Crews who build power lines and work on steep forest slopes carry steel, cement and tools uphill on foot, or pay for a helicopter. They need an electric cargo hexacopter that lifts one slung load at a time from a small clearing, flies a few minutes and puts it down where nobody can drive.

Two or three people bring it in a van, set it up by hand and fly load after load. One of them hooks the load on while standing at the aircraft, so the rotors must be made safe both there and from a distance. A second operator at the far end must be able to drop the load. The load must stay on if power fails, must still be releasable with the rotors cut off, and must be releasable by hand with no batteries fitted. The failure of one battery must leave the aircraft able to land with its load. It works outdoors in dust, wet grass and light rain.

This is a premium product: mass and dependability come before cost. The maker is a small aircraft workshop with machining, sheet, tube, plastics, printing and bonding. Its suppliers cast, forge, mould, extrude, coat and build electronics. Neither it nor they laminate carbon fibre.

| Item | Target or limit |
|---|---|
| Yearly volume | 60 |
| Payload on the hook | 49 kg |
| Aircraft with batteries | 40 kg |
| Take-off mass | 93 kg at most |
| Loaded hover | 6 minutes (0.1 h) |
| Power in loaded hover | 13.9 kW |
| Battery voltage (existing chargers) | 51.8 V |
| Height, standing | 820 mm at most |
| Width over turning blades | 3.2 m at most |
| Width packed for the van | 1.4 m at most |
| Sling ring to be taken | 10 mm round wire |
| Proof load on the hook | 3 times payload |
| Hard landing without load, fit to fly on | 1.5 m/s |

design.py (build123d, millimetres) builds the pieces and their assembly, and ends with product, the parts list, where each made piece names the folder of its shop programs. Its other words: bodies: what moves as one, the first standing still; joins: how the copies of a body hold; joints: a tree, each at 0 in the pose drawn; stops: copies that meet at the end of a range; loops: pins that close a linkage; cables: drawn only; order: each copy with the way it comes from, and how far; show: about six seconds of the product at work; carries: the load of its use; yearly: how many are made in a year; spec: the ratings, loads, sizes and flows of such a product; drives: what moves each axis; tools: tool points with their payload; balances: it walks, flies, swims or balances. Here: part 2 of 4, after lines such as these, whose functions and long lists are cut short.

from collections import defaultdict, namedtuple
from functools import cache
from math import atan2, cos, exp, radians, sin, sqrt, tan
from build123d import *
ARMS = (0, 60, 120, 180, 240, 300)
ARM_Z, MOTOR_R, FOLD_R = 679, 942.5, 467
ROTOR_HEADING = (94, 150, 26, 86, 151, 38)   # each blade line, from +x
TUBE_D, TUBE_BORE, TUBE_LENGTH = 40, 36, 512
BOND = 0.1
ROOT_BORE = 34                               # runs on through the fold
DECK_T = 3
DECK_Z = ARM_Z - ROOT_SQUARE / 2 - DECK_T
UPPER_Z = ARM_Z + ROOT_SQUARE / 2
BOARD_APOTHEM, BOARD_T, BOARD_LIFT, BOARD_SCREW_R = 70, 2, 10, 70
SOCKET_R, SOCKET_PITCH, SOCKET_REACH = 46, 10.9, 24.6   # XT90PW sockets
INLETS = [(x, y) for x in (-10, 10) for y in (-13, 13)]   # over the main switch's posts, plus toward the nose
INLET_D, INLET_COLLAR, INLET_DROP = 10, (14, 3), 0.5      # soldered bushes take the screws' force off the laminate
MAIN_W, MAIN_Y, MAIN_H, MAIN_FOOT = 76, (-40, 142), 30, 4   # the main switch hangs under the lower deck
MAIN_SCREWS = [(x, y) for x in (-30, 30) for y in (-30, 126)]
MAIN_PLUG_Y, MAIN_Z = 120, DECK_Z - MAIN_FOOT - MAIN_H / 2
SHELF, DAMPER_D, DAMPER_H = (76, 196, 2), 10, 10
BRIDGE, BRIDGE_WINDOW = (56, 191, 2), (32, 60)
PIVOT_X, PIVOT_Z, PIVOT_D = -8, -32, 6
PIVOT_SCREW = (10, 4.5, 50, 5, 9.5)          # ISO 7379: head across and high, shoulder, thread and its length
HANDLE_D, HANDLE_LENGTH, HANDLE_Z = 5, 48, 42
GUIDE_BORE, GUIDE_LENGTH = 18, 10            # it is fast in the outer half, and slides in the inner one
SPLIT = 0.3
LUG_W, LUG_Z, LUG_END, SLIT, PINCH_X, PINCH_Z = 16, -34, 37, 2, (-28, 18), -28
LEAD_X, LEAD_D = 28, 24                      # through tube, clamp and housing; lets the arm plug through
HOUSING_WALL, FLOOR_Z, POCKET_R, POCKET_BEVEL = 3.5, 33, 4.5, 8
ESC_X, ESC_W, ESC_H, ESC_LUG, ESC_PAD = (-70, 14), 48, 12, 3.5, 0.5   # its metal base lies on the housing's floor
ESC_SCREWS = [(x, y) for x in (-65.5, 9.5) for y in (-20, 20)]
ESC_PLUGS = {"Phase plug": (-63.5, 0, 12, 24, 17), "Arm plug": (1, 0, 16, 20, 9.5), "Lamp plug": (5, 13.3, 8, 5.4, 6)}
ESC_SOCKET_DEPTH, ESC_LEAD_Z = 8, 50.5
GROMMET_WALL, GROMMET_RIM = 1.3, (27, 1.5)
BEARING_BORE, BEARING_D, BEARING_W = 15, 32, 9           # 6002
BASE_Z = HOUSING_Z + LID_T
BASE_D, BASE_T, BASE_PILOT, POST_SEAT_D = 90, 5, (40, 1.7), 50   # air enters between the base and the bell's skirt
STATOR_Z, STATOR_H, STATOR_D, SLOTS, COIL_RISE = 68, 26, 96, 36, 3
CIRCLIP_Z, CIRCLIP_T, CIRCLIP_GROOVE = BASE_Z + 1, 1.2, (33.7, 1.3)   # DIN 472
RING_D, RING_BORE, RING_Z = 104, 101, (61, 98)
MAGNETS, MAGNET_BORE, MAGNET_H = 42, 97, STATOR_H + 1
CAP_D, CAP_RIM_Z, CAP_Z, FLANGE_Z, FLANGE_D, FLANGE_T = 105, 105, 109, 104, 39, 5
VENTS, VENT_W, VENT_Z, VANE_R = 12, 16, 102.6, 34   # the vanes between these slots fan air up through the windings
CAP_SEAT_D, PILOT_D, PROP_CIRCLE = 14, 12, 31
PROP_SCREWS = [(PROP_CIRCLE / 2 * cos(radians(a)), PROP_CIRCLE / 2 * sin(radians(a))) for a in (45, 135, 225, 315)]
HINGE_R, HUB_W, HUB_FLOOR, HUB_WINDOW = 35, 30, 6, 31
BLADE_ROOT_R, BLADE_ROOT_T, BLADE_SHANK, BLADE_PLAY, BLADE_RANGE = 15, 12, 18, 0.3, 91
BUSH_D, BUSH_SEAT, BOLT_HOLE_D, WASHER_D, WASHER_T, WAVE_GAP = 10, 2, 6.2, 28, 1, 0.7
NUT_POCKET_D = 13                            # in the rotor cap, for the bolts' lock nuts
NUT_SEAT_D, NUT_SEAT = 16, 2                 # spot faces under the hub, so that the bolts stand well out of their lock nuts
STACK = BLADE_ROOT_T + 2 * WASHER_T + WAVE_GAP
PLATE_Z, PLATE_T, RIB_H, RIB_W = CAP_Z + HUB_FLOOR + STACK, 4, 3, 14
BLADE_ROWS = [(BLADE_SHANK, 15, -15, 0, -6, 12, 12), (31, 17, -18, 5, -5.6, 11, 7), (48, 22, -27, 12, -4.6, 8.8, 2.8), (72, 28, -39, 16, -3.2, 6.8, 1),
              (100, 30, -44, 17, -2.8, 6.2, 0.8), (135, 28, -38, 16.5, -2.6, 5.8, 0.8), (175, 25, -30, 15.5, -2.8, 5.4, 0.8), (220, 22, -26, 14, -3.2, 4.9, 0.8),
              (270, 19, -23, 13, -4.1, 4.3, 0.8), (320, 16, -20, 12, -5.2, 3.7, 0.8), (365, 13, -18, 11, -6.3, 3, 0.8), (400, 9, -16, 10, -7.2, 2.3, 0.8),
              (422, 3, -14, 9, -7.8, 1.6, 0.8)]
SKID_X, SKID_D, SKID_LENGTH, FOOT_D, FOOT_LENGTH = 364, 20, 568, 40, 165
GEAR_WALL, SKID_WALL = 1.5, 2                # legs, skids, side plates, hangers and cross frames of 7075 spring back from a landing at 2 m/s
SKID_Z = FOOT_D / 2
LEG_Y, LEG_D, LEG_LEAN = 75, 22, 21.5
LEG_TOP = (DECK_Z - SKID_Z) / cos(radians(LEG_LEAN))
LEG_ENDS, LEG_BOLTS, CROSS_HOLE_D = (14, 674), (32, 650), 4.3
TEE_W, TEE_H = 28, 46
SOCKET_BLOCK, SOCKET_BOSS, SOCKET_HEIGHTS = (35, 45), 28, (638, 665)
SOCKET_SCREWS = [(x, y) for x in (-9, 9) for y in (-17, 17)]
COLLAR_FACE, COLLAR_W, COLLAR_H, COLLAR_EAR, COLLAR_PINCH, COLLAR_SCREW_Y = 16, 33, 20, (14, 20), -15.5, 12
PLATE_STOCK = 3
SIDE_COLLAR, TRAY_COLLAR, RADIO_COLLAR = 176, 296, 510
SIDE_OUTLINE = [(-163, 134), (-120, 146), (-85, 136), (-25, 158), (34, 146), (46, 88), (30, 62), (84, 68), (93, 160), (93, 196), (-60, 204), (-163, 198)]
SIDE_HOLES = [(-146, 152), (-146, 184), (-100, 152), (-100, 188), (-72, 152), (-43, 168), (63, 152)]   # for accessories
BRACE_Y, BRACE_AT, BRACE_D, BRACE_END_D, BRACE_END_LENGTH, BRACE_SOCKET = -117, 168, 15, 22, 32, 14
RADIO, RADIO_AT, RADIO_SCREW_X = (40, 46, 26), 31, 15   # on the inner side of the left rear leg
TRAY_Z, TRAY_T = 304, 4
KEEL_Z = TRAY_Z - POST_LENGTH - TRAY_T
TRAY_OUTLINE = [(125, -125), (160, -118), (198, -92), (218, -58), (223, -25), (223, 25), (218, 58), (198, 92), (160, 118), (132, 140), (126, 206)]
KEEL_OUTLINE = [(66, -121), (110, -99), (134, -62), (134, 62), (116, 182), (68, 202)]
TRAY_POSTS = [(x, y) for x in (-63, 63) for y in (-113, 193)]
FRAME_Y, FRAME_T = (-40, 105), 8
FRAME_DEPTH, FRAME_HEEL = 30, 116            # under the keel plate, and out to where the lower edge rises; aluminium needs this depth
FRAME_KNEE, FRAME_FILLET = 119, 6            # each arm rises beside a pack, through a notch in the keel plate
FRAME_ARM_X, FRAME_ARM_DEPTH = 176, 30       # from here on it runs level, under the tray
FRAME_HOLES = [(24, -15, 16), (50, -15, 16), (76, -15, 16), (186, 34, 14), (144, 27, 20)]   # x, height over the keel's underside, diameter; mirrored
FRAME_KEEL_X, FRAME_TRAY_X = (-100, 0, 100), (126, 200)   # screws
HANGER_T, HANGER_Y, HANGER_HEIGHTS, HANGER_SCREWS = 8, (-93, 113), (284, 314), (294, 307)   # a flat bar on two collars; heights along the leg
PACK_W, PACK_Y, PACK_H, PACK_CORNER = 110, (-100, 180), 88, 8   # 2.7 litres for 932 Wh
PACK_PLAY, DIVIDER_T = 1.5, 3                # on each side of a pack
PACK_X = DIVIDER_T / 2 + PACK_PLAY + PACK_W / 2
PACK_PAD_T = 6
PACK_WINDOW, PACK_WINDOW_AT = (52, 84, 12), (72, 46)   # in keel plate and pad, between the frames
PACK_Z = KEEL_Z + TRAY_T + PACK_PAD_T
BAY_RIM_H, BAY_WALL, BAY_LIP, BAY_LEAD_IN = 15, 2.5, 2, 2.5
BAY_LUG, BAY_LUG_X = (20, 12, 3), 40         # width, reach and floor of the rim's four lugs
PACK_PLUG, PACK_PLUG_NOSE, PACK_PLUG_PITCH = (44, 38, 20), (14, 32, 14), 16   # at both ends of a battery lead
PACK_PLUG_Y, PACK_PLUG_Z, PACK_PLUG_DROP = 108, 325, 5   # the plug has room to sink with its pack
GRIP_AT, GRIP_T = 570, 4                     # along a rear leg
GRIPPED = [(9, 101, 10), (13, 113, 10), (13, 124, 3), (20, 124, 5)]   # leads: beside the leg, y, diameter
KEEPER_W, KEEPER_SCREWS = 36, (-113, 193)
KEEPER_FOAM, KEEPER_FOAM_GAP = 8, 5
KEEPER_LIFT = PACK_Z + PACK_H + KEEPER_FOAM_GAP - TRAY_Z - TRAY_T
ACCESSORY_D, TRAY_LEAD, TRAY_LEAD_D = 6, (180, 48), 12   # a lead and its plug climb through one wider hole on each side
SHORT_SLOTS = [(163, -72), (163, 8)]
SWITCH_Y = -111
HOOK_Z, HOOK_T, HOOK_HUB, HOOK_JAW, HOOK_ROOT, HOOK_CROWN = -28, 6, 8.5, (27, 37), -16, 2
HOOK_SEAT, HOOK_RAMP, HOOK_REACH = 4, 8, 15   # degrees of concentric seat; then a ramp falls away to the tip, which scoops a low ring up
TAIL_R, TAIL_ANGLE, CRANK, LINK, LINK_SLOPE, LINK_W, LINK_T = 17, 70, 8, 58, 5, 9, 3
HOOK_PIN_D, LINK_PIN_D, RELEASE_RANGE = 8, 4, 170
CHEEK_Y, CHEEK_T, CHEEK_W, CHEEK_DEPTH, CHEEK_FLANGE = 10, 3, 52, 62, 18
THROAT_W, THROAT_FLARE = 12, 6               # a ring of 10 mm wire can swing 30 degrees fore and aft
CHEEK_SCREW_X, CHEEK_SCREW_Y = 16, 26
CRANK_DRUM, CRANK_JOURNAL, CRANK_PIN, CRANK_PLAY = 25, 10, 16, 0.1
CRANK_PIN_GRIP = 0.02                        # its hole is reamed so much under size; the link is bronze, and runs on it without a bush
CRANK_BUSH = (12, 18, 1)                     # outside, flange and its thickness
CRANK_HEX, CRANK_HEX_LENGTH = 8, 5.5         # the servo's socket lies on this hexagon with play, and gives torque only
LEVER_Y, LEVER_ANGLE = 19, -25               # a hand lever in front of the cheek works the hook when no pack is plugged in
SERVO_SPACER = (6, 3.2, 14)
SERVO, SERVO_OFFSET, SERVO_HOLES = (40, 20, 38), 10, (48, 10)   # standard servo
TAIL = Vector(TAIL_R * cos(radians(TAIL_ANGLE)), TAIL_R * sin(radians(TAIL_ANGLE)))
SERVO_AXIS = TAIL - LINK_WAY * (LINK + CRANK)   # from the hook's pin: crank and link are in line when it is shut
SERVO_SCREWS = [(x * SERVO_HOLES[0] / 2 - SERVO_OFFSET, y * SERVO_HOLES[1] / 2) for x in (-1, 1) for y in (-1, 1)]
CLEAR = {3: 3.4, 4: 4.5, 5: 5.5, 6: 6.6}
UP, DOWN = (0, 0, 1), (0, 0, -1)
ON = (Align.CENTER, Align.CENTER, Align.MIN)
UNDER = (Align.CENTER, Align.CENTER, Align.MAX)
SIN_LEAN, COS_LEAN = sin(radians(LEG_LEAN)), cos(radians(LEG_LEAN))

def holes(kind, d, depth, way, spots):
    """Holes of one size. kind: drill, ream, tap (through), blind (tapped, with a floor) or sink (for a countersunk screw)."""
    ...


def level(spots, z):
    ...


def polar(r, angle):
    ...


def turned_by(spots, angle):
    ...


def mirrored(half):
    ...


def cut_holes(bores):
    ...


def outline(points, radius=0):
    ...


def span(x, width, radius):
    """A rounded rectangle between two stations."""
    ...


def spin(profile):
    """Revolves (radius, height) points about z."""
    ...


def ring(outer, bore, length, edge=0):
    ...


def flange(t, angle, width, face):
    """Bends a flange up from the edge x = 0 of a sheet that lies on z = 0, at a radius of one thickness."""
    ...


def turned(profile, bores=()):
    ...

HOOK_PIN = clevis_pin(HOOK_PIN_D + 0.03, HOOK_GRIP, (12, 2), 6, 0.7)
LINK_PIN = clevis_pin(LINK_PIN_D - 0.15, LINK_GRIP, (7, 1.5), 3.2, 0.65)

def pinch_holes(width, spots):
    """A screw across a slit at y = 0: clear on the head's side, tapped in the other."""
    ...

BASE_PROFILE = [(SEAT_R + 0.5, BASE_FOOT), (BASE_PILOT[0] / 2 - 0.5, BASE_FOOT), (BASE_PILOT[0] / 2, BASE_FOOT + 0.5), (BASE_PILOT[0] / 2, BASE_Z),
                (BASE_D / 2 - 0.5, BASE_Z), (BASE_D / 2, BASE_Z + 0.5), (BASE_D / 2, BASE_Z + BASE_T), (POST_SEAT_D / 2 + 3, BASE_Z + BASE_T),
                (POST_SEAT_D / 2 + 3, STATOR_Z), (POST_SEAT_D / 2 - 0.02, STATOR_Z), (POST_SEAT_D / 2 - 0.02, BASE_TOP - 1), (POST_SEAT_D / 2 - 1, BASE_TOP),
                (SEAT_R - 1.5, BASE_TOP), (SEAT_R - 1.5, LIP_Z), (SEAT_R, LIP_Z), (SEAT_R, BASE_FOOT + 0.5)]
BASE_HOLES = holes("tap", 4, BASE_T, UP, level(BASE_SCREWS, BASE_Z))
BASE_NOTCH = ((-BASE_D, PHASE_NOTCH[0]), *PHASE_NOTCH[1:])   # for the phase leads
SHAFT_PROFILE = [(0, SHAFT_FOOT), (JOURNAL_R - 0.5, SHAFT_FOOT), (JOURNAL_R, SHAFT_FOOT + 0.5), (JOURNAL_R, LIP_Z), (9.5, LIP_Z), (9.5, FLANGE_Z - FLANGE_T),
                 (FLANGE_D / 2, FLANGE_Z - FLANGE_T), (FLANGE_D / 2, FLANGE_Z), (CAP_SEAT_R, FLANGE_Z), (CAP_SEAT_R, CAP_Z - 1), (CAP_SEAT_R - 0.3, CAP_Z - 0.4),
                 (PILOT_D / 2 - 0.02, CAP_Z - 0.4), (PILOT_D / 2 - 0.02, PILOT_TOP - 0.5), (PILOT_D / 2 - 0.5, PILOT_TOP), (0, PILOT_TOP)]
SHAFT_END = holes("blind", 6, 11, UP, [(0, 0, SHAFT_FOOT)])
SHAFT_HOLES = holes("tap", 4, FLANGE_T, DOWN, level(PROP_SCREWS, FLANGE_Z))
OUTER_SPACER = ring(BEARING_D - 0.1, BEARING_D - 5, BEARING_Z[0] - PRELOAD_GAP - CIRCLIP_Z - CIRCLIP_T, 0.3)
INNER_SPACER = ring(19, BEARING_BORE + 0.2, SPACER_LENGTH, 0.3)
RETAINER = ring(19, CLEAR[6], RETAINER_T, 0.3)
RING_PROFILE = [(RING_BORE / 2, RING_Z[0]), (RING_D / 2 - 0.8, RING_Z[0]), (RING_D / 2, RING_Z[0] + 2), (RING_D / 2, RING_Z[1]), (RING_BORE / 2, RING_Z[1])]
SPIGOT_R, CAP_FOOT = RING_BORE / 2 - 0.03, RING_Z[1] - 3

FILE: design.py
CAP_PROFILE = [(47, CAP_FOOT), (SPIGOT_R - 0.5, CAP_FOOT), (SPIGOT_R, CAP_FOOT + 0.5), (SPIGOT_R, RING_Z[1]), (CAP_D / 2, RING_Z[1]), (CAP_D / 2, CAP_RIM_Z - 1.2),
               (CAP_D / 2 - 1.5, CAP_RIM_Z), (26, CAP_Z), (CAP_SEAT_D / 2, CAP_Z), (CAP_SEAT_D / 2, FLANGE_Z + 0.4), (CAP_SEAT_D / 2 + 0.4, FLANGE_Z),
               (FLANGE_D / 2 + 1.5, FLANGE_Z), (FLANGE_D / 2 + 1.5, VENT_Z), (VANE_R, VENT_Z), (VANE_R, RING_Z[1] + 0.5), (47, RING_Z[1] + 0.5)]
HINGES = [(-HINGE_R, 0), (HINGE_R, 0)]
CAP_HOLES = holes("drill", CLEAR[4], CAP_Z - FLANGE_Z, UP, level(PROP_SCREWS, FLANGE_Z)) + holes("drill", NUT_POCKET_D, CAP_Z - VENT_Z, UP, level(HINGES, VENT_Z))


def make_motor_base():
    with BuildPart() as part:
        spin(BASE_PROFILE)
        revolve(Plane.XZ * Pos(0, CIRCLIP_Z) * outline(ring(CIRCLIP_GROOVE[0], 0, CIRCLIP_GROOVE[1])), Axis.Z, mode=Mode.SUBTRACT)
        extrude(Pos(0, 0, BASE_Z) * span(*BASE_NOTCH), BASE_T, mode=Mode.SUBTRACT)
        cut_holes(BASE_HOLES)
    return part.part


def make_motor_shaft():
    return turned(SHAFT_PROFILE, SHAFT_END + SHAFT_HOLES)


def make_outer_spacer():
    return turned(OUTER_SPACER)


def make_inner_spacer():
    return turned(INNER_SPACER)


def make_retainer():
    return turned(RETAINER)


def make_rotor_ring():
    return turned(RING_PROFILE)


def make_rotor_cap():
    """Balanced with its ring, magnets and shaft, by putty between the vanes."""
    with BuildPart() as part:
        spin(CAP_PROFILE)
        with BuildSketch(Plane.XY.offset(CAP_FOOT)):
            with PolarLocations(CAP_D / 2, VENTS):
                Rectangle(CAP_D - 2 * VANE_R + VENT_W, VENT_W)
        extrude(amount=VENT_Z - CAP_FOOT, mode=Mode.SUBTRACT)
        cut_holes(CAP_HOLES)
    return part.part


def make_stator():
    with BuildPart() as part:
        spin(ring(STATOR_D, POST_SEAT_D, STATOR_H))
        revolve(Plane.XZ * Pos(38, STATOR_H / 2) * span((-7, 7), STATOR_H + 2 * COIL_RISE, 2.5), Axis.Z)
        with PolarLocations(STATOR_D / 2, SLOTS):
            Box(5, 2, STATOR_H, align=ON, mode=Mode.SUBTRACT)
        with Locations((0, 0, STATOR_H / 2)), PolarLocations(41, SLOTS):   # air passes between the coils
            Box(13, 1.2, 2 * STATOR_H, mode=Mode.SUBTRACT)
    return part.part


def make_magnet_ring():
    with BuildPart() as part:
        spin(ring(RING_BORE - 0.06, MAGNET_BORE, MAGNET_H))
        with PolarLocations(MAGNET_BORE / 2, MAGNETS):
            Box(2.4, 1.2, MAGNET_H, align=ON, mode=Mode.SUBTRACT)
    return part.part


# ================================================================ propeller
HUB_WALL_X = HINGE_R - BLADE_ROOT_R - BLADE_PLAY
HUB_H = HUB_FLOOR + STACK
HUB_HOLES = (holes("drill", BOLT_HOLE_D, HUB_FLOOR, DOWN, level(HINGES, HUB_FLOOR)) + holes("drill", CLEAR[4], HUB_FLOOR, DOWN, level(PROP_SCREWS, HUB_FLOOR))
             + holes("ream", PILOT_D, HUB_FLOOR, DOWN, [(0, 0, HUB_FLOOR)]))
PLATE_HOLES = holes("drill", BOLT_HOLE_D, PLATE_T + RIB_H, UP, level(HINGES, 0))


def make_propeller_hub():
    with BuildPart() as part:
        with BuildSketch():
            SlotCenterToCenter(2 * HINGE_R, HUB_W)
        extrude(amount=HUB_FLOOR)
        Box(2 * HUB_WALL_X, HUB_W, HUB_H, align=ON)
        with Locations((0, 0, HUB_FLOOR)):
            Box(HUB_WINDOW, HUB_W, HUB_H, align=ON, mode=Mode.SUBTRACT)
        cut_holes(HUB_HOLES + holes("ream", BUSH_D, BUSH_SEAT, DOWN, level(HINGES, HUB_FLOOR)))
        with BuildSketch():
            with Locations(HINGES):
                Circle(NUT_SEAT_D / 2)
        extrude(amount=NUT_SEAT, mode=Mode.SUBTRACT)
    return part.part


def make_propeller_plate():
    """Its waist lets a key down to the hub's four screws."""
    with BuildPart() as part:
        for width, height in ((HUB_W, PLATE_T), (RIB_W, PLATE_T + RIB_H)):
            with BuildSketch():
                SlotCenterToCenter(2 * HINGE_R, width)
                with GridLocations(0, RIB_W + HUB_W, 1, 2):
                    RectangleRounded(HUB_WINDOW, HUB_W, 3.5, mode=Mode.SUBTRACT)
            extrude(amount=height)
        cut_holes(PLATE_HOLES + holes("ream", BUSH_D, BUSH_SEAT, UP, level(HINGES, 0)))
    return part.part


BUSH = ring(BUSH_D - 0.04, BOLT_HOLE_D, STACK + 2 * BUSH_SEAT, 0.3)


def make_blade_bush():
    return turned(BUSH)


def make_blade_washer():
    return turned(ring(WASHER_D, BUSH_D + 0.3, WASHER_T))


BLADE_DRAFT = tan(radians(1))


def blade_face(row, y):
    """The height of a section's flat working face."""
    return row[4] + y * tan(radians(row[3]))


def blade_section(row):
    """A flat-faced aerofoil with a land at each edge."""
    x, lead, trail, _, _, thick, land = row
    low = [Vector(x, y, blade_face(row, y)) for y in (trail, lead)]
    back = []
    for share, camber in ((0, 0), (0.05, 0.42), (0.14, 0.78), (0.32, 1), (0.55, 0.84), (0.8, 0.43), (1, 0)):
        y = lead - land * BLADE_DRAFT - share * (lead - trail - 2 * land * BLADE_DRAFT)
        back.append(Vector(x, y, blade_face(row, y) + land + camber * (thick - land)))
    return Wire([Edge.make_line(*low), Edge.make_line(low[1], back[0]), Edge.make_spline(back, parameters=[0, 0.08, 0.18, 0.35, 0.57, 0.8, 1]), Edge.make_line(back[-1], low[0])])


@cache
def make_blade_ccw():
    with BuildPart() as part:
        with BuildSketch(Plane.XY.offset(-BLADE_ROOT_T / 2)):
            Circle(BLADE_ROOT_R)
            add(span((0, BLADE_SHANK + 5), 2 * BLADE_ROOT_R, 0))
        extrude(amount=BLADE_ROOT_T, taper=1)
        split(bisect_by=Plane.YZ.offset(BLADE_SHANK), keep=Keep.BOTTOM)
        add(Solid.make_loft([blade_section(row) for row in BLADE_ROWS]))
        Cylinder(BUSH_D / 2 + 0.1, BLADE_ROOT_T, mode=Mode.SUBTRACT)
    return part.part


def make_blade_cw():
    with BuildPart() as part:
        add(mirror(make_blade_ccw(), Plane.XZ, mode=Mode.PRIVATE))
    return part.part


# ================================================================ landing gear: z along the leg, x outward, y along the skid
def cross_bolts(d, heights):
    return holes("drill", CROSS_HOLE_D, d, (-1, 0, 0), [(d / 2, y, z) for y, z in heights])


LEG_HOLES = cross_bolts(LEG_D, [(0, z) for z in LEG_BOLTS])
SKID_HOLES = cross_bolts(SKID_D, [(-LEG_Y, 0), (LEG_Y, 0)])
TEE_HOLES = cross_bolts(TEE_W, [(0, 0), (0, LEG_BOLTS[0])])
LEG_HOLES += holes("drill", CROSS_HOLE_D, LEG_D, (0, -1, 0), [(0, LEG_D / 2, TRAY_COLLAR)])


def make_leg():
    with BuildPart() as part:
        with BuildSketch(Plane.XY.offset(LEG_ENDS[0])):
            Circle(LEG_D / 2)
            Circle(LEG_D / 2 - GEAR_WALL, mode=Mode.SUBTRACT)
        extrude(amount=LEG_ENDS[1] - LEG_ENDS[0])
        cut_holes(LEG_HOLES)
    return part.part


def make_skid():
    with BuildPart() as part:
        with BuildSketch(Plane.XZ):
            Circle(SKID_D / 2)
            Circle(SKID_D / 2 - SKID_WALL, mode=Mode.SUBTRACT)
        extrude(amount=SKID_LENGTH / 2, both=True)
        cut_holes(SKID_HOLES)
    return part.part


def make_foot():
    return turned(ring(FOOT_D, SKID_D - 0.5, FOOT_LENGTH))


PLUG_R = SKID_D / 2 - SKID_WALL - BOND / 2
SKID_PLUG = [(0, -14), (PLUG_R - 1, -14), (PLUG_R, -12), (PLUG_R, 0), (12, 0), (12, 2.5), (10.5, 4), (0, 4)]


def make_skid_plug():
    return turned(SKID_PLUG)


def make_tee():
    with BuildPart() as part:
        Cylinder(TEE_W / 2, TEE_W, rotation=(90, 0, 0))
        Box(TEE_W, TEE_W, LEG_ENDS[0], align=ON)
        with BuildSketch(Plane.XY.offset(LEG_ENDS[0])):
            RectangleRounded(TEE_W, TEE_W, 10)
        extrude(amount=TEE_H - LEG_ENDS[0])
        Cylinder((SKID_D + BOND) / 2, TEE_W, rotation=(90, 0, 0), mode=Mode.SUBTRACT)
        cut_holes(holes("drill", LEG_D + BOND, TEE_H - LEG_ENDS[0], DOWN, [(0, 0, TEE_H)]) + TEE_HOLES)
    return part.part


# the leg socket has its origin where the leg's axis meets the deck
SOCKET_FOOT, SOCKET_STEP = (z - LEG_TOP for z in SOCKET_HEIGHTS)
SOCKET_HOLES = holes("blind", 4, 8.5, (-SIN_LEAN, 0, -COS_LEAN), [(x * COS_LEAN, y, -x * SIN_LEAN) for x, y in SOCKET_SCREWS])
SOCKET_HOLES += cross_bolts(SOCKET_BOSS, [(0, LEG_BOLTS[1] - LEG_TOP)])


def make_leg_socket():
    with BuildPart() as part:
        with Locations((0, 0, SOCKET_STEP)):
            Box(*SOCKET_BLOCK, -2 * SOCKET_STEP, align=ON)
        split(bisect_by=Plane((0, 0, 0), z_dir=(SIN_LEAN, 0, COS_LEAN)), keep=Keep.BOTTOM)
        with BuildSketch(Plane.XY.offset(SOCKET_FOOT)):
            RectangleRounded(SOCKET_BOSS, SOCKET_BOSS, 10)
        extrude(amount=SOCKET_STEP - SOCKET_FOOT)
        cut_holes(holes("drill", LEG_D + BOND, LEG_ENDS[1] - SOCKET_HEIGHTS[0], UP, [(0, 0, SOCKET_FOOT)]) + SOCKET_HOLES)
    return part.part


COLLAR_HOLES = (pinch_holes(COLLAR_EAR[0], [(COLLAR_PINCH, 0)]) + holes("drill", CROSS_HOLE_D, COLLAR_W, (0, 1, 0), [(0, -COLLAR_W / 2, 0)])
                + holes("blind", 4, 7.2, (-1, 0, 0), [(COLLAR_FACE, s * COLLAR_SCREW_Y, 0) for s in (-1, 1)]))


def collar_section():
    w, (ear, reach) = COLLAR_W / 2, COLLAR_EAR
    half = [(COLLAR_FACE, w), (-5, w), (-11.3, ear / 2), (-reach, ear / 2)]
    with BuildSketch() as sketch:
        add(outline(half + [(x, -y) for x, y in half[::-1]], 1))
        Circle(LEG_D / 2 + 0.02, mode=Mode.SUBTRACT)
    return sketch.face()


def make_leg_collar():
    with BuildPart() as part:
        extrude(collar_section(), COLLAR_H / 2, both=True)
        Box(COLLAR_EAR[1], SLIT, COLLAR_H, align=(Align.MAX, Align.CENTER, Align.CENTER), mode=Mode.SUBTRACT)
        cut_holes(COLLAR_HOLES)
    return part.part


COLLAR_SCREWS = [s * LEG_Y + t * COLLAR_SCREW_Y for s in (-1, 1) for t in (-1, 1)]


def make_side_plate():
    with BuildPart() as part:
        with BuildSketch():
            add(outline(SIDE_OUTLINE, 2))
            with Locations([(y, SIDE_COLLAR) for y in COLLAR_SCREWS]):
                Circle(CLEAR[4] / 2, mode=Mode.SUBTRACT)
            with Locations((BRACE_Y, BRACE_AT), *SIDE_HOLES):
                Circle(CLEAR[5] / 2, mode=Mode.SUBTRACT)
        extrude(amount=PLATE_STOCK)
    return part.part


RADIO_SCREWS = mirrored([(RADIO_SCREW_X, RADIO_AT)])


def make_radio_plate():
    with BuildPart() as part:
        with BuildSketch():
            add(outline(mirrored([(RADIO[0] / 2, -COLLAR_H / 2), (RADIO[0] / 2, RADIO_AT + RADIO[1] / 2)]), 3))
            with GridLocations(2 * COLLAR_SCREW_Y, 0, 2, 1):
                Circle(CLEAR[4] / 2, mode=Mode.SUBTRACT)
            with Locations(RADIO_SCREWS):
                Circle(CLEAR[3] / 2, mode=Mode.SUBTRACT)
        extrude(amount=PLATE_STOCK)
    return part.part


BRACE_X = SKID_X - BRACE_AT * SIN_LEAN + COLLAR_FACE * COS_LEAN
BRACE_Z = SKID_Z + BRACE_AT * COS_LEAN + COLLAR_FACE * SIN_LEAN
BRACE_LENGTH = round(2 * (BRACE_X - BRACE_END_LENGTH + BRACE_SOCKET) - 1)
BRACE_BORE = holes("drill", BRACE_D + BOND, BRACE_SOCKET, (1, 0, 0), [(-BRACE_END_LENGTH, 0, 0)])
BRACE_HOLES = holes("blind", 5, 9, (-COS_LEAN, 0, -SIN_LEAN), [(0, 0, 0)])


def make_brace():
    return turned(ring(BRACE_D, BRACE_D - 2 * GEAR_WALL, BRACE_LENGTH))


def make_brace_end():
    with BuildPart() as part:
        Cylinder(BRACE_END_D / 2, 2 * BRACE_END_LENGTH, rotation=(0, 90, 0))
        split(bisect_by=Plane((0, 0, 0), z_dir=(COS_LEAN, 0, SIN_LEAN)), keep=Keep.BOTTOM)
        cut_holes(BRACE_BORE + BRACE_HOLES)
    return part.part


# ================================================================ tray
TRAY_SCREWS = mirrored([(x, FRAME_Y[0]) for x in FRAME_TRAY_X] + [(FRAME_TRAY_X[0], FRAME_Y[1])])
KEEL_SCREWS = [(x, y) for x in FRAME_KEEL_X for y in FRAME_Y]
BAY_LUGS = [(s * BAY_LUG_X, y + t * (PACK_PLAY + BAY_WALL + BAY_LIP + BAY_LUG[1] / 2)) for s in (-1, 1) for y, t in zip(PACK_Y, (-1, 1))]
TRAY_HOLES = holes("tap", 4, TRAY_T, DOWN, [(0, y, TRAY_T) for y in KEEPER_SCREWS]) + holes("tap", 3, TRAY_T, DOWN, level(BAY_LUGS, TRAY_T))
CHEEK_SCREWS = [(s * CHEEK_SCREW_X, t * CHEEK_SCREW_Y) for s in (-1, 1) for t in (-1, 1)]
KEEL_HOLES = holes("sink", 4, TRAY_T, DOWN, level(CHEEK_SCREWS + KEEL_SCREWS, TRAY_T))


HANGER_HOLES = (holes("drill", CLEAR[4], HANGER_T, (-1, 0, 0), [(0, y, TRAY_COLLAR) for y in COLLAR_SCREWS])
                + holes("drill", CLEAR[5], HANGER_T, (-1, 0, 0), [(0, y, z) for y in FRAME_Y for z in HANGER_SCREWS]))


def make_tray_hanger():
    """z runs along the leg; the bar lies behind x = 0."""
    with BuildPart() as part:
        with Locations((0, HANGER_Y[0], HANGER_HEIGHTS[0])):
            Box(HANGER_T, HANGER_Y[1] - HANGER_Y[0], HANGER_HEIGHTS[1] - HANGER_HEIGHTS[0], align=(Align.MAX, Align.MIN, Align.MIN))
        cut_holes(HANGER_HOLES)
    return part.part


def on_hanger(height):
    """A point of a hanger's inner face, in a cross frame's plane: x, and the height over the keel's underside."""
    inward = COLLAR_FACE + HANGER_T
    return Vector(SKID_X - height * SIN_LEAN - inward * COS_LEAN, SKID_Z + height * COS_LEAN - inward * SIN_LEAN - KEEL_Z)


FRAME_TOP = TRAY_Z - KEEL_Z
FRAME_TAPS = holes("blind", 4, 9.5, (0, -1, 0), [(x, y, FRAME_T / 2) for x, y in [(x, 0) for x in FRAME_KEEL_X] + mirrored([(x, FRAME_TOP) for x in FRAME_TRAY_X])])
FRAME_TAPS += [h for s in (-1, 1) for h in holes("blind", 5, 13.5, (-s * COS_LEAN, -SIN_LEAN, 0), [(s * p.X, p.Y, FRAME_T / 2) for p in map(on_hanger, HANGER_SCREWS)])]


def make_cross_frame():
    foot, low = on_hanger(0), FRAME_TOP - FRAME_ARM_DEPTH
    tip = [(foot.X - (y - foot.Y) * SIN_LEAN / COS_LEAN, y) for y in (low, FRAME_TOP)]
    with BuildPart() as part:
        with BuildSketch() as sketch:
            add(outline(mirrored([(FRAME_HEEL, -FRAME_DEPTH), (FRAME_ARM_X, low), *tip, (FRAME_KNEE, FRAME_TOP), (FRAME_KNEE, 0)])))
            fillet(sketch.vertices().filter_by(lambda v: abs(v.Y) < 1), FRAME_FILLET)
            fillet(sketch.vertices().filter_by(lambda v: round(abs(v.X)) in (FRAME_HEEL, FRAME_ARM_X)), 40)
            for x, y, d in FRAME_HOLES:
                with Locations(mirrored([(x, y)])):
                    Circle(d / 2, mode=Mode.SUBTRACT)
        extrude(amount=FRAME_T)
        cut_holes(FRAME_TAPS)
    return part.part


def bay(beyond):
    """The outline of both packs and their play, grown by so much."""
    grow = PACK_PLAY + beyond
    x = PACK_X + PACK_W / 2 + grow
    return outline(mirrored([(x, PACK_Y[0] - grow), (x, PACK_Y[1] + grow)]), PACK_CORNER + beyond)


def make_tray():
    with BuildPart() as part:
        with BuildSketch():
            add(outline(mirrored(TRAY_OUTLINE), 10))
            add(bay(BAY_WALL + 0.4), mode=Mode.SUBTRACT)
            with Locations(TRAY_POSTS + TRAY_SCREWS):
                Circle(CLEAR[4] / 2, mode=Mode.SUBTRACT)
            with Locations([(s * x, y) for s in (-1, 1) for x in (136, 150) for y in (-62, 30)]):   # strap slots
                SlotOverall(62, 5, rotation=90, mode=Mode.SUBTRACT)
            with Locations(mirrored(SHORT_SLOTS)):
                SlotOverall(30, 5, rotation=90, mode=Mode.SUBTRACT)
            with Locations([(s * TRAY_LEAD[0], y) for s in (-1, 1) for y in (-72, -48, -24, 24, 72)]):   # accessory holes
                Circle(ACCESSORY_D / 2, mode=Mode.SUBTRACT)
            with Locations(mirrored([TRAY_LEAD])):
                Circle(TRAY_LEAD_D / 2, mode=Mode.SUBTRACT)
        extrude(amount=TRAY_T)
        cut_holes(TRAY_HOLES)
    return part.part


def make_bay_rim():
    """Stands on the tray, lines the edge of its window, and leads each pack into a bay of its own."""
    with BuildPart() as part:
        extrude(bay(BAY_WALL + BAY_LIP), BAY_RIM_H)
        extrude(bay(BAY_WALL), -TRAY_T)
        extrude(Pos(0, 0, -TRAY_T) * bay(0), BAY_RIM_H + TRAY_T, mode=Mode.SUBTRACT)
        chamfer(part.faces().sort_by(Axis.Z)[-1].inner_wires()[0].edges(), BAY_LEAD_IN)
        divider = mirrored([(DIVIDER_T / 2, -TRAY_T), (DIVIDER_T / 2, BAY_RIM_H - BAY_LEAD_IN), (0.6, BAY_RIM_H)])
        extrude(Plane.XZ.offset(-sum(PACK_Y) / 2) * outline(divider), (PACK_Y[1] - PACK_Y[0]) / 2 + PACK_PLAY + BAY_LEAD_IN, both=True)
        with Locations(BAY_LUGS):
            Box(BAY_LUG[0], BAY_LUG[1], BAY_RIM_H, align=ON)
        with Locations(level(BAY_LUGS, BAY_LUG[2])):
            Box(BAY_LUG[0] - 8, BAY_LUG[1], BAY_RIM_H, align=ON, mode=Mode.SUBTRACT)
        with Locations([(s * (PACK_X + PACK_W / 2), PACK_PLUG_Y, PACK_PLUG_Z - PACK_PLUG[2] / 2 - PACK_PLUG_DROP - TRAY_Z - TRAY_T) for s in (-1, 1)]):   # for the plugs
            Box(20, PACK_PLUG[1] + 6, BAY_RIM_H, align=ON, mode=Mode.SUBTRACT)
        cut_holes(holes("drill", 3.6, BAY_LUG[2], UP, level(BAY_LUGS, 0)))
    return part.part


def make_keel_plate():
    with BuildPart() as part:
        with BuildSketch():
            add(outline(mirrored(KEEL_OUTLINE), 8))
            with Locations(TRAY_POSTS):
                Circle(CLEAR[4] / 2, mode=Mode.SUBTRACT)
            with Locations((0, SWITCH_Y)):
                Circle(3.1, mode=Mode.SUBTRACT)
            with Locations(mirrored([PACK_WINDOW_AT])):
                RectangleRounded(*PACK_WINDOW, mode=Mode.SUBTRACT)
            with Locations(mirrored([(FRAME_KNEE - FRAME_FILLET + 16, y) for y in FRAME_Y])):   # for the frames' arms
                SlotOverall(41, FRAME_T + 0.6, mode=Mode.SUBTRACT)
        extrude(amount=TRAY_T)
        cut_holes(KEEL_HOLES)
    return part.part


def make_pack_pad():
    with BuildPart() as part:
        with BuildSketch():
            add(outline(mirrored([(PACK_X + PACK_W / 2 - 3, y) for y in (PACK_Y[0] + 3, PACK_Y[1] - 3)]), 2 * PACK_CORNER))
            with Locations(mirrored([PACK_WINDOW_AT])):
                RectangleRounded(*PACK_WINDOW, mode=Mode.SUBTRACT)
        extrude(amount=PACK_PAD_T)
    return part.part


def make_cord_grip():
    """Stretched over a rear leg; the leads are pushed in sideways, through slits."""
    with BuildPart() as part:
        with BuildSketch():
            Circle(LEG_D / 2 + 3.5)
            add(outline([(-2, 0), (16, 0), (24, 34), (24, 55), (2, 55), (-2, 34)], 4))
            Circle(LEG_D / 2 - 0.9, mode=Mode.SUBTRACT)
            for (x, y, d), angle in zip(GRIPPED, (180, 0, 90, 90)):
                with Locations(Pos(x * COS_LEAN, y - LEG_Y) * Rot(0, 0, angle)):
                    Circle(d / 2, mode=Mode.SUBTRACT)
                    Rectangle(20, 0.4 * d, align=(Align.MIN, Align.CENTER), mode=Mode.SUBTRACT)
        extrude(amount=GRIP_T)
    return part.part


def make_keeper():
    with BuildPart() as part:
        with BuildSketch():
            RectangleRounded(KEEPER_W, KEEPER_SCREWS[1] - KEEPER_SCREWS[0] + 18, 12)
            with GridLocations(0, KEEPER_SCREWS[1] - KEEPER_SCREWS[0], 1, 2):
                Circle(CLEAR[4] / 2, mode=Mode.SUBTRACT)
        extrude(amount=TRAY_T)
    return part.part


def make_keeper_foam():
    with BuildPart() as part:
        extrude(outline(mirrored([(KEEPER_W / 2, PACK_Y[0] + PACK_CORNER), (KEEPER_W / 2, PACK_Y[1] - PACK_CORNER)]), 2), KEEPER_FOAM)
    return part.part

# ================================================================ cargo release
def make_hook():
    seat = Vector(polar(HOOK_JAW[0], -90 - HOOK_SEAT))
    tip_r = HOOK_CROWN + 0.2
    ramp, under = (Vector(polar(1, 180 + HOOK_RAMP + a)) for a in (0, 90))
    tip = seat + ramp * HOOK_REACH
    with BuildPart() as part:
        with BuildSketch() as sketch:
            with BuildLine():
                inner = CenterArc((0, 0), HOOK_JAW[0], -90 - HOOK_SEAT, HOOK_ROOT + 90 + HOOK_SEAT)
                outer = CenterArc((0, 0), HOOK_JAW[1], -100, HOOK_ROOT + 100)
                Line(seat, tip)
                nose = CenterArc(tip + under * tip_r, tip_r, 90 + HOOK_RAMP, 155)
                Line(nose @ 1, outer @ 0)
                Line(inner @ 1, outer @ 1)
            make_face()
            Circle(HOOK_HUB)
            with Locations(polar(TAIL_R / 2, TAIL_ANGLE)):
                SlotCenterToCenter(TAIL_R, 12, rotation=TAIL_ANGLE)
            add(outline(turned_by([(0, 8), (HOOK_JAW[1], 0), (HOOK_JAW[0] + 3, -11), (0, -6)], HOOK_ROOT)))
            fillet(sketch.vertices().filter_by(lambda v: v.X > tip.X + tip_r and v.Y < HOOK_HUB), 3)
        extrude(amount=HOOK_T)
        fillet(part.edges().filter_by(Axis.Z, reverse=True), HOOK_CROWN)
        cut_holes(HOOK_HOLES)
    return part.part


HOOK_HOLES = holes("ream", HOOK_PIN_D + 0.2, HOOK_T, DOWN, [(0, 0, HOOK_T)]) + holes("ream", LINK_PIN_D, HOOK_T, DOWN, [(TAIL.X, TAIL.Y, HOOK_T)])
LINK_HOLES = holes("ream", LINK_PIN_D + 0.1, LINK_T, DOWN, [(0, 0, LINK_T)]) + holes("ream", LINK_PIN_D, LINK_T, DOWN, [(LINK, 0, LINK_T)])
HOOK_SPACER = ring(13, HOOK_PIN_D + 0.2, CHEEK_Y - HOOK_T / 2 - 0.1, 0.3)
CHEEK_PIVOT = HOOK_Z + 2 * CHEEK_T           # from the bend
SERVO_SPOT = (CHEEK_PIVOT + SERVO_AXIS.Y, SERVO_AXIS.X)
SERVO_TAPS = holes("tap", 3, CHEEK_T, UP, [(SERVO_SPOT[0] + z, SERVO_SPOT[1] + x, 0) for x, z in SERVO_SCREWS])


def make_link():
    with BuildPart() as part:
        with BuildSketch():
            with Locations((LINK / 2, 0)):
                SlotCenterToCenter(LINK, LINK_W)
        extrude(amount=LINK_T)
        cut_holes(LINK_HOLES)
    return part.part


# the crank's z points to the nose, from the middle of the link; its pin lies on x
LINK_Z, CRANK_SLOT, CRANK_BACK = (HOOK_T + LINK_T) / 2 + 0.2, LINK_T + 0.4, LINK_W / 2 + 0.5
DRUM_Y, HEX_Y = CHEEK_Y - CRANK_BUSH[2] - CRANK_PLAY, CHEEK_Y + CHEEK_T + 0.3
CRANK_ENDS, CRANK_JOURNAL_R = (-HEX_Y - CRANK_HEX_LENGTH, LEVER_Y + 6), CRANK_JOURNAL / 2 - 0.025
CRANK_PROFILE = [(r, z - LINK_Z) for r, z in [
    (0, CRANK_ENDS[0]), (CRANK_JOURNAL_R - 1, CRANK_ENDS[0]), (CRANK_JOURNAL_R, CRANK_ENDS[0] + 1), (CRANK_JOURNAL_R, -DRUM_Y), (CRANK_DRUM / 2, -DRUM_Y),
    (CRANK_DRUM / 2, DRUM_Y), (CRANK_JOURNAL_R, DRUM_Y), (CRANK_JOURNAL_R, CRANK_ENDS[1] - 0.5), (CRANK_JOURNAL_R - 0.5, CRANK_ENDS[1]), (0, CRANK_ENDS[1])]]
CRANK_EYE = holes("ream", LINK_PIN_D - CRANK_PIN_GRIP, 2 * DRUM_Y, UP, [(CRANK, 0, -DRUM_Y - LINK_Z)])
LEVER_WAY = Vector(polar(1, LEVER_ANGLE))
LEVER_HOLE = holes("ream", HANDLE_D, CRANK_JOURNAL, -LEVER_WAY, [LEVER_WAY * CRANK_JOURNAL / 2 + Vector(0, 0, LEVER_Y - LINK_Z)])


def make_crank():
    """The link swings through the open side of the slot; the drum's back joins the two webs."""
    with BuildPart() as part:
        spin(CRANK_PROFILE)
        with Locations((0, -CRANK_BACK, 0)):
            Box(CRANK_DRUM + 2, CRANK_DRUM, CRANK_SLOT, align=(Align.CENTER, Align.MIN, Align.CENTER), mode=Mode.SUBTRACT)
        with BuildSketch(Plane.XY.offset(-HEX_Y - LINK_Z)):
            Circle(CRANK_JOURNAL)
            RegularPolygon(CRANK_HEX / 2 - CRANK_PLAY, 6, major_radius=False, mode=Mode.SUBTRACT)
        extrude(amount=-CRANK_HEX_LENGTH, mode=Mode.SUBTRACT)
        cut_holes(CRANK_EYE + LEVER_HOLE)
    return part.part


def make_hook_pin():
    return turned(HOOK_PIN)


def make_link_pin():
    return turned(LINK_PIN)


def make_hook_spacer():
    return turned(HOOK_SPACER)


def cheek_holes(side):
    """For the hook's pin and the crank's bush, and in the rear cheek (side 1) for the servo."""
    return (holes("ream", HOOK_PIN_D, CHEEK_T, UP, [(CHEEK_PIVOT, 0, 0)]) + holes("ream", CRANK_BUSH[0], CHEEK_T, UP, [(SERVO_SPOT[0], side * SERVO_SPOT[1], 0)])
            + SERVO_TAPS * (side > 0))


def cheek(side):
    """x is up, to the bend; the throat's mouth is flared. An arm reaches out to the crank, and on the rear cheek under the servo."""
    w, throat = CHEEK_W / 2, CHEEK_PIVOT - HOOK_HUB
    x, reach = SERVO_SPOT[0], side * (SERVO_SPOT[1] - (SERVO_OFFSET + SERVO_HOLES[0] / 2 + 6 if side > 0 else CRANK_DRUM / 2))
    with BuildPart() as part:
        with BuildSketch():
            prong = [(0, w), (-40, w), (-CHEEK_DEPTH, 18), (-CHEEK_DEPTH, THROAT_W / 2 + THROAT_FLARE), (THROAT_FLARE - CHEEK_DEPTH, THROAT_W / 2)]
            add(outline(prong + [(x, -y) for x, y in prong[::-1]]))
            add(outline([(x + 10, 0), (x + 10, reach), (x - 12, reach), (x - 12, 0)], 4))
            with Locations((throat - CHEEK_DEPTH / 2, 0)):
                SlotOverall(CHEEK_DEPTH, THROAT_W, mode=Mode.SUBTRACT)
        extrude(amount=CHEEK_T)
        with BuildSketch(mode=Mode.PRIVATE) as foot:
            add(span((0, CHEEK_FLANGE), CHEEK_W, 0))
            with GridLocations(0, 2 * CHEEK_SCREW_X, 1, 2), Locations((CHEEK_SCREW_Y - CHEEK_Y - 2 * CHEEK_T, 0)):
                Circle(CLEAR[4] / 2, mode=Mode.SUBTRACT)
        flange(CHEEK_T, 90, CHEEK_W, foot.face())
        cut_holes(cheek_holes(side))
    return part.part


def make_front_cheek():
    return cheek(-1)


def make_rear_cheek():
    return cheek(1)


# ================================================================ bought pieces
HEADS = {"ISO4762": {3: (5.5, 3, 2.5), 4: (7, 4, 3), 6: (10, 6, 5)}, "ISO7380": {3: (5.7, 1.65, 2), 4: (7.6, 2.2, 2.5), 5: (9.5, 2.75, 3), 6: (10.5, 3.3, 4)},
         "ISO10642": {4: (8.96, 2.48, 2.5)}}   # across, high, key


def make_screw(standard, d, length):
    across, high, key = HEADS[standard][d]
    r, head = d / 2, across / 2
    crown = {"ISO4762": [(r, 0), (head, 0), (head, 0.9 * high), (head - 0.1 * high, high), (0, high)],
             "ISO7380": [(r, 0), (head, 0), (head, 0.15 * high), (0.9 * head, 0.42 * high), (0.68 * head, 0.78 * high), (0.42 * head, high), (0, high)],
             "ISO10642": [(r, -high), (head, 0), (0, 0)]}[standard]
    with BuildPart() as part:
        spin([(0, -length), (r - 0.1 * d, -length), (r, 0.1 * d - length), *crown])
        with BuildSketch(Plane.XY.offset(crown[-1][1])):
            RegularPolygon(key / 2, 6, major_radius=False)
        extrude(amount=-0.55 * high, mode=Mode.SUBTRACT)
    return part.part


LOCK_NUTS = {4: (7, 3.2, 5), 5: (8, 4.7, 6.2), 6: (10, 5.2, 7)}   # across flats, height of the hexagon, height


def make_lock_nut(d):
    across, hexagon, high = LOCK_NUTS[d]
    with BuildPart() as part:
        with BuildSketch():
            RegularPolygon(across / 2, 6, major_radius=False)
        extrude(amount=hexagon)
        Cylinder(across / 2 - 0.3, high, align=ON)
        Cylinder(d / 2, high, align=ON, mode=Mode.SUBTRACT)
    return part.part


def make_fold_pin():
    """A shoulder screw; its head bears on z = 0."""
    across, high, shoulder, d, length = PIVOT_SCREW
    r, end = PIVOT_D / 2 - 0.015, -shoulder - length
    with BuildPart() as part:
        spin([(0, end), (d / 2 - 0.5, end), (d / 2, end + 0.5), (d / 2, -shoulder), (r - 0.3, -shoulder), (r, 0.3 - shoulder), (r, 0), (across / 2, 0),
              (across / 2, high - 0.5), (across / 2 - 0.5, high), (0, high)])
        with BuildSketch(Plane.XY.offset(high)):
            RegularPolygon(1.5, 6, major_radius=False)
        extrude(amount=-2.5, mode=Mode.SUBTRACT)
    return part.part


def make_circlip():
    with BuildPart() as part:
        spin(ring(CIRCLIP_GROOVE[0], BEARING_D - 4.5, CIRCLIP_T))
        Box(BEARING_D, 6, CIRCLIP_T, align=(Align.MIN, Align.CENTER, Align.MIN), mode=Mode.SUBTRACT)
    return part.part


def make_clip(groove, outside, thickness):
    with BuildPart() as part:
        spin(ring(outside, groove, thickness))
        Box(outside, 0.8 * groove, thickness, align=(Align.MIN, Align.CENTER, Align.MIN), mode=Mode.SUBTRACT)
    return part.part


def make_block(length, width, height, radius=2, bores=()):
    """The case of an electronic unit."""
    with BuildPart() as part:
        extrude(span((-length / 2, length / 2), width, radius), height)
        chamfer(part.edges().group_by(Axis.Z)[-1], radius / 3)
        cut_holes(bores)
    return part.part


def sleeve_section(hole, wall, length):
    """A rubber sleeve, a little larger than its hole."""
    return ring(hole + 0.2, hole - 2 * wall, length)


def make_split_ring(profile):
    """It opens along one side, to go round leads that have their plugs."""
    with BuildPart() as part:
        spin(profile)
        Box(SPLIT, ROOT_BORE, 4 * ROOT_BORE, align=(Align.CENTER, Align.MIN, Align.CENTER), mode=Mode.SUBTRACT)
    return part.part


def make_conduit_guide():
    r, bore = ROOT_BORE / 2, GUIDE_BORE / 2
    return make_split_ring([(bore + 3, 0), (r + 0.03, 0), (r + 0.03, GUIDE_LENGTH - 0.5), (r - 0.5, GUIDE_LENGTH), (bore + 2, GUIDE_LENGTH), (bore, GUIDE_LENGTH - 2), (bore, 4)])


def make_o_ring(bore, cord):
    with BuildPart() as part:
        Torus((bore + cord) / 2, cord / 2)
    return part.part


def make_damper():
    """A gel bobbin, with a stud below and a threaded insert above."""
    return turned([(0, -DECK_T - 2), (1.5, -DECK_T - 2), (1.5, 0), (DAMPER_D / 2, 0), (DAMPER_D / 2, DAMPER_H), (1.5, DAMPER_H), (1.5, DAMPER_H - 5), (0, DAMPER_H - 5)])


def make_keeper_post():
    with BuildPart() as part:
        with BuildSketch():
            RegularPolygon(3.5, 6, major_radius=False)
        extrude(amount=KEEPER_LIFT)
        Cylinder(2, 6, align=UNDER)
        cut_holes(holes("drill", 4, 9, DOWN, [(0, 0, KEEPER_LIFT)]))
    return part.part


def make_thumb_screw():
    return turned([(0, -10), (1.6, -10), (2, -9.6), (2, 0), (7.6, 0), (8, 0.4), (8, 3.1), (7.6, 3.5), (0, 3.5)])


def make_lead_grommet():
    bore, rim = LEAD_D / 2 - GROMMET_WALL, GROMMET_RIM[0] / 2
    return make_split_ring([(bore, TUBE_BORE / 2), (LEAD_D / 2 + 0.05, TUBE_BORE / 2), (LEAD_D / 2 + 0.05, FLOOR_Z), (rim, FLOOR_Z), (rim, FLOOR_Z + GROMMET_RIM[1]),
                            (bore, FLOOR_Z + GROMMET_RIM[1])])


def plug_nose(length, width, tight=0):
    """Two bevelled corners key it."""
    x, y = length / 2 + tight, width / 2 + tight
    bevel = min(x, y) / 2
    return outline([(-x, -y), (x - bevel, -y), (x, bevel - y), (x, y - bevel), (x - bevel, y), (-x, y)])


def make_speed_controller():
    with BuildPart() as part:
        extrude(span(ESC_X, ESC_W, POCKET_R), ESC_H)
        with Locations(level(ESC_SCREWS, ESC_LUG)):
            Box(9, 8, ESC_H, align=ON, mode=Mode.SUBTRACT)
        for x, y, length, width, _ in ESC_PLUGS.values():
            extrude(Pos(x, y, ESC_H) * plug_nose(length - 3, width - 3), -ESC_SOCKET_DEPTH, mode=Mode.SUBTRACT)
        cut_holes(holes("drill", CLEAR[3], ESC_LUG, UP, level(ESC_SCREWS, 0)))
    return part.part


def make_controller_plug(name):
    _, _, length, width, height = ESC_PLUGS[name]
    with BuildPart() as part:
        extrude(span((-length / 2, length / 2), width, 1.5), height)
        extrude(plug_nose(length - 3, width - 3, 0.02), 0.5 - ESC_SOCKET_DEPTH)
    return part.part


def make_thermal_pad():
    with BuildPart() as part:
        extrude(span(ESC_X, ESC_W, POCKET_R), 1.2 * ESC_PAD)
        cut_holes(holes("drill", CLEAR[3], 1, UP, level(ESC_SCREWS, 0)))
    return part.part


MAIN_POST_Z = DECK_T + BOARD_LIFT - INLET_DROP
MAIN_TAPS = holes("blind", 4, 9, DOWN, level(MAIN_SCREWS, 0)) + holes("blind", 6, 12, DOWN, level(INLETS, MAIN_POST_Z))


def battery_socket(x, y, z):
    """In a wall that looks away from x = 0."""
    extrude(Plane((x, y, z), x_dir=UP, z_dir=(x, 0, 0)) * plug_nose(PACK_PLUG_NOSE[2], PACK_PLUG_NOSE[1]), -PACK_PLUG_NOSE[0] - 0.5, mode=Mode.SUBTRACT)


def make_main_switch():
    """Its feet bear on z = 0, and its four output posts reach up to the power board."""
    with BuildPart() as part:
        extrude(Pos(0, 0, -MAIN_FOOT) * outline(mirrored([(MAIN_W / 2, y) for y in MAIN_Y]), 3), -MAIN_H)
        with Locations(MAIN_SCREWS):
            Cylinder(5, MAIN_FOOT, align=UNDER)
        with Locations(level(INLETS, -MAIN_FOOT)):
            Cylinder(6, MAIN_FOOT + MAIN_POST_Z, align=ON)
        for side in (-1, 1):
            battery_socket(side * MAIN_W / 2, MAIN_PLUG_Y, MAIN_Z - DECK_Z)
        cut_holes(MAIN_TAPS)
    return part.part


def make_terminal_bush():
    """Its collar lies on the board, at z = 0."""
    (across, high), foot = INLET_COLLAR, -BOARD_T - INLET_DROP
    return turned([(3.2, foot), (INLET_D / 2, foot), (INLET_D / 2, 0), (across / 2, 0), (across / 2, high), (3.2, high)])


def make_power_socket():
    with BuildPart() as part:
        extrude(span((-2.5, SOCKET_REACH), 20.8, 1), 11)
        extrude(Pos(0, 0, 1.2) * span((SOCKET_REACH - 10, SOCKET_REACH), 18, 0), 8.6, mode=Mode.SUBTRACT)
    return part.part


PLUG_LENGTH = 14


def make_power_plug():
    with BuildPart() as part:
        extrude(span((SOCKET_REACH, SOCKET_REACH + PLUG_LENGTH), 20.8, 1), 11)
        extrude(Pos(0, 0, 1.2) * span((SOCKET_REACH - 9.5, SOCKET_REACH), 18.04, 0), 8.6)
    return part.part


def make_pack():
    with BuildPart() as part:
        with BuildSketch():
            RectangleRounded(PACK_W, PACK_Y[1] - PACK_Y[0], PACK_CORNER)
        extrude(amount=PACK_H)
        chamfer(part.edges().filter_by(Axis.Z, reverse=True), 1.5)
        for side in (-1, 1):
            battery_socket(side * PACK_W / 2, PACK_PLUG_Y - sum(PACK_Y) / 2, PACK_PLUG_Z - PACK_Z)
    return part.part


def make_pack_plug():
    """Its shoulder bears on z = 0; x is up."""
    with BuildPart() as part:
        extrude(span((-PACK_PLUG[2] / 2, PACK_PLUG[2] / 2), PACK_PLUG[1], 4), PACK_PLUG[0])
        extrude(plug_nose(PACK_PLUG_NOSE[2], PACK_PLUG_NOSE[1], 0.02), -PACK_PLUG_NOSE[0])
    return part.part


def make_switch():
    """A sealed toggle, whose lever must be pulled before it moves; its shoulder bears on z = 0."""
    with BuildPart() as part:
        Box(13, 12, 12, align=UNDER)
        spin([(0, 0), (3, 0), (3, 9), (1.3, 9), (1.3, 11), (2.5, 12), (2.5, 19), (1.5, 20), (0, 20)])
    return part.part


def make_switch_nut():
    with BuildPart() as part:
        with BuildSketch():
            RegularPolygon(4, 6, major_radius=False)
            Circle(3, mode=Mode.SUBTRACT)
        extrude(amount=2)
    return part.part


SERVO_NECK, SERVO_LUG = 6, 2.5


def make_servo_case():
    """The output points to -z, and the lugs bear on z = 0."""
    with BuildPart() as part:
        with Locations((-SERVO_OFFSET, 0, -SERVO_NECK)):
            Box(*SERVO, align=ON)
        with Locations((-SERVO_OFFSET, 0, 0)):
            Box(SERVO_HOLES[0] + 7, SERVO[1] - 1, SERVO_LUG, align=ON)
        cut_holes(holes("drill", CLEAR[3], SERVO_LUG, UP, level(SERVO_SCREWS, 0)) + holes("drill", 6.06, 10, UP, [(0, 0, -SERVO_NECK)]))
    return part.part


def make_servo_arm():
    """The output with its socket hub; the case's face lies on z = 0."""
    hub = SERVO_SPACER[2] - SERVO_NECK - 0.8
    with BuildPart() as part:
        spin([(0, 9), (3, 9), (3, -0.05), (7, -0.05), (7, -hub), (0, -hub)])
        with BuildSketch(Plane.XY.offset(-hub)):
            RegularPolygon(CRANK_HEX / 2, 6, major_radius=False)
        extrude(amount=CRANK_HEX_LENGTH, mode=Mode.SUBTRACT)
    return part.part


def make_crank_bush():
    """Its flange bears on z = 0."""
    outside, across, high = CRANK_BUSH
    r, bore = outside / 2 + 0.015, CRANK_JOURNAL / 2
    return turned([(bore, -high), (across / 2, -high), (across / 2, 0), (r, 0), (r, CHEEK_T - 0.3), (r - 0.3, CHEEK_T), (bore, CHEEK_T)])


# ================================================================ where each copy stands, what it moves with, and when it goes on
PLACES, BODIES, JOINS = defaultdict(list), defaultdict(list, frame=[]), []
JOINTS, STOPS, DRIVES, CABLES, ORDER = [], [], [], [], []
SCREWS = {"Canopy screw": ("ISO7380", 3, 6), "Button M3x6": ("ISO7380", 3, 6), "Button M3x8": ("ISO7380", 3, 8), "Button M3x16": ("ISO7380", 3, 16), "Cap M3x12": ("ISO4762", 3, 12),
          "Button M4x6": ("ISO7380", 4, 6), "Button M4x8": ("ISO7380", 4, 8), "Button M4x10": ("ISO7380", 4, 10),
          "Button M4x12": ("ISO7380", 4, 12), "Button M4x14": ("ISO7380", 4, 14), "Cap M4x16": ("ISO4762", 4, 16), "Cap M4x35": ("ISO4762", 4, 35),
          "Cap M4x40": ("ISO4762", 4, 40), "Sunk M4x10": ("ISO10642", 4, 10), "Sunk M4x12": ("ISO10642", 4, 12), "Sunk M4x14": ("ISO10642", 4, 14),
          "Button M3x20": ("ISO7380", 3, 20), "Button M5x10": ("ISO7380", 5, 10), "Button M5x20": ("ISO7380", 5, 20),
          "Button M6x12": ("ISO7380", 6, 12), "Button M6x16": ("ISO7380", 6, 16), "Button M6x35": ("ISO7380", 6, 35)}
WORLD = Location()


def put(piece, place, body="frame"):
    PLACES[piece].append(place)
    BODIES[body].append(name := f"{piece}-{len(PLACES[piece])}")
    return name


def facing(at, out, x=None):
    return Location(Plane(Vector(at), x_dir=x, z_dir=Vector(out)))


def point(frame, *at):
    return list((frame * Pos(*at)).position)


def way(frame, *along):
    return list((frame * Pos(*along)).position - frame.position)


def step(steps, copies, frame, out, travel):
    steps.append({"put": [copies] if isinstance(copies, str) else copies, "from": way(frame, *out), "travel": travel})


def screw(steps, piece, frame, spots, out, body="frame"):
    """Screws or nuts that bear on these spots, and come from that side."""
    names = [put(piece, frame * facing(spot, out), body) for spot in spots]
    step(steps, names, frame, out, SCREWS[piece][2] + 2 if piece in SCREWS else 10)
    return names


def group(steps, name, inner, frame, out, travel):
    steps.append({"group": name, "steps": inner})
    step(steps, "@" + name, frame, out, travel)


def bolt(steps, piece, frame, at, out, grip):
    screw(steps, piece, frame, [Vector(at) + Vector(out) * grip / 2], out)
    screw(steps, "Lock nut M4", frame, [Vector(at) - Vector(out) * grip / 2], -Vector(out))


def cable(d, colour, *stations):
    CABLES.append({"d": d, "finish": f"{colour} rubber", "through": [[body, point(frame, *at), way(frame, *Vector(along).normalized())] for body, frame, at, along in stations]})


def route(radius, corners, body="frame", frame=WORLD):
    """The stations of a lead that runs straight from corner to corner, and round each of them at this radius."""
    points = [Vector(p) for p in corners]
    ways = [(b - a).normalized() for a, b in zip(points, points[1:])]
    stations = [(points[0], ways[0])]
    for corner, before, after in zip(points[1:], ways, ways[1:]):
        bend, inward = radians(before.get_angle(after)), (after - before * before.dot(after)).normalized()
        start, parts = corner - before * radius * tan(bend / 2), 1 + int(bend / radians(25))
        for t in (bend * i / parts for i in range(parts + 1)):
            stations.append((start + (before * sin(t) + inward * (1 - cos(t))) * radius, before * cos(t) + inward * sin(t)))
    return [(body, frame, tuple(at), along) for at, along in stations + [(points[-1], ways[-1])]]


X, Y = Vector(1, 0, 0), Vector(0, 1, 0)
ARM = [Rot(0, 0, a) * Pos(0, 0, ARM_Z) for a in ARMS]
FOLD = [arm * Pos(FOLD_R, 0, 0) for arm in ARM]
POD = [arm * Pos(MOTOR_R, 0, 0) for arm in ARM]
SPINNING = [pod * Rot(0, 0, heading - a) for pod, heading, a in zip(POD, ROTOR_HEADING, ARMS)]
GEAR = [Rot(0, 0, a) * Pos(SKID_X, 0, SKID_Z) * Rot(0, -LEG_LEAN, 0) for a in (0, 180)]
DECK_TOP, UPPER_TOP = DECK_Z + DECK_T, UPPER_Z + DECK_T
BOARD_Z, SHELF_Z = DECK_TOP + BOARD_LIFT, UPPER_TOP + BRIDGE[2] + DAMPER_H
CONTROLLER_Z, ESC_Z = SHELF_Z + SHELF[2], FLOOR_Z + ESC_PAD
RELEASE = facing((0, 0, KEEL_Z + HOOK_Z), -Y, X)   # x to the right, y up, z toward the nose
RADIO_PLATE = GEAR[1] * facing((-COLLAR_FACE, -LEG_Y, RADIO_COLLAR), -X, -Y)


def guard(piece, place, into, out, body="frame", steps=ORDER):
    """A rubber ring that is squeezed into a bore, and keeps the leads off its edge."""
    JOINS.append([name := put(piece, place, body), into, "press"])
    step(steps, name, place, out, 10)
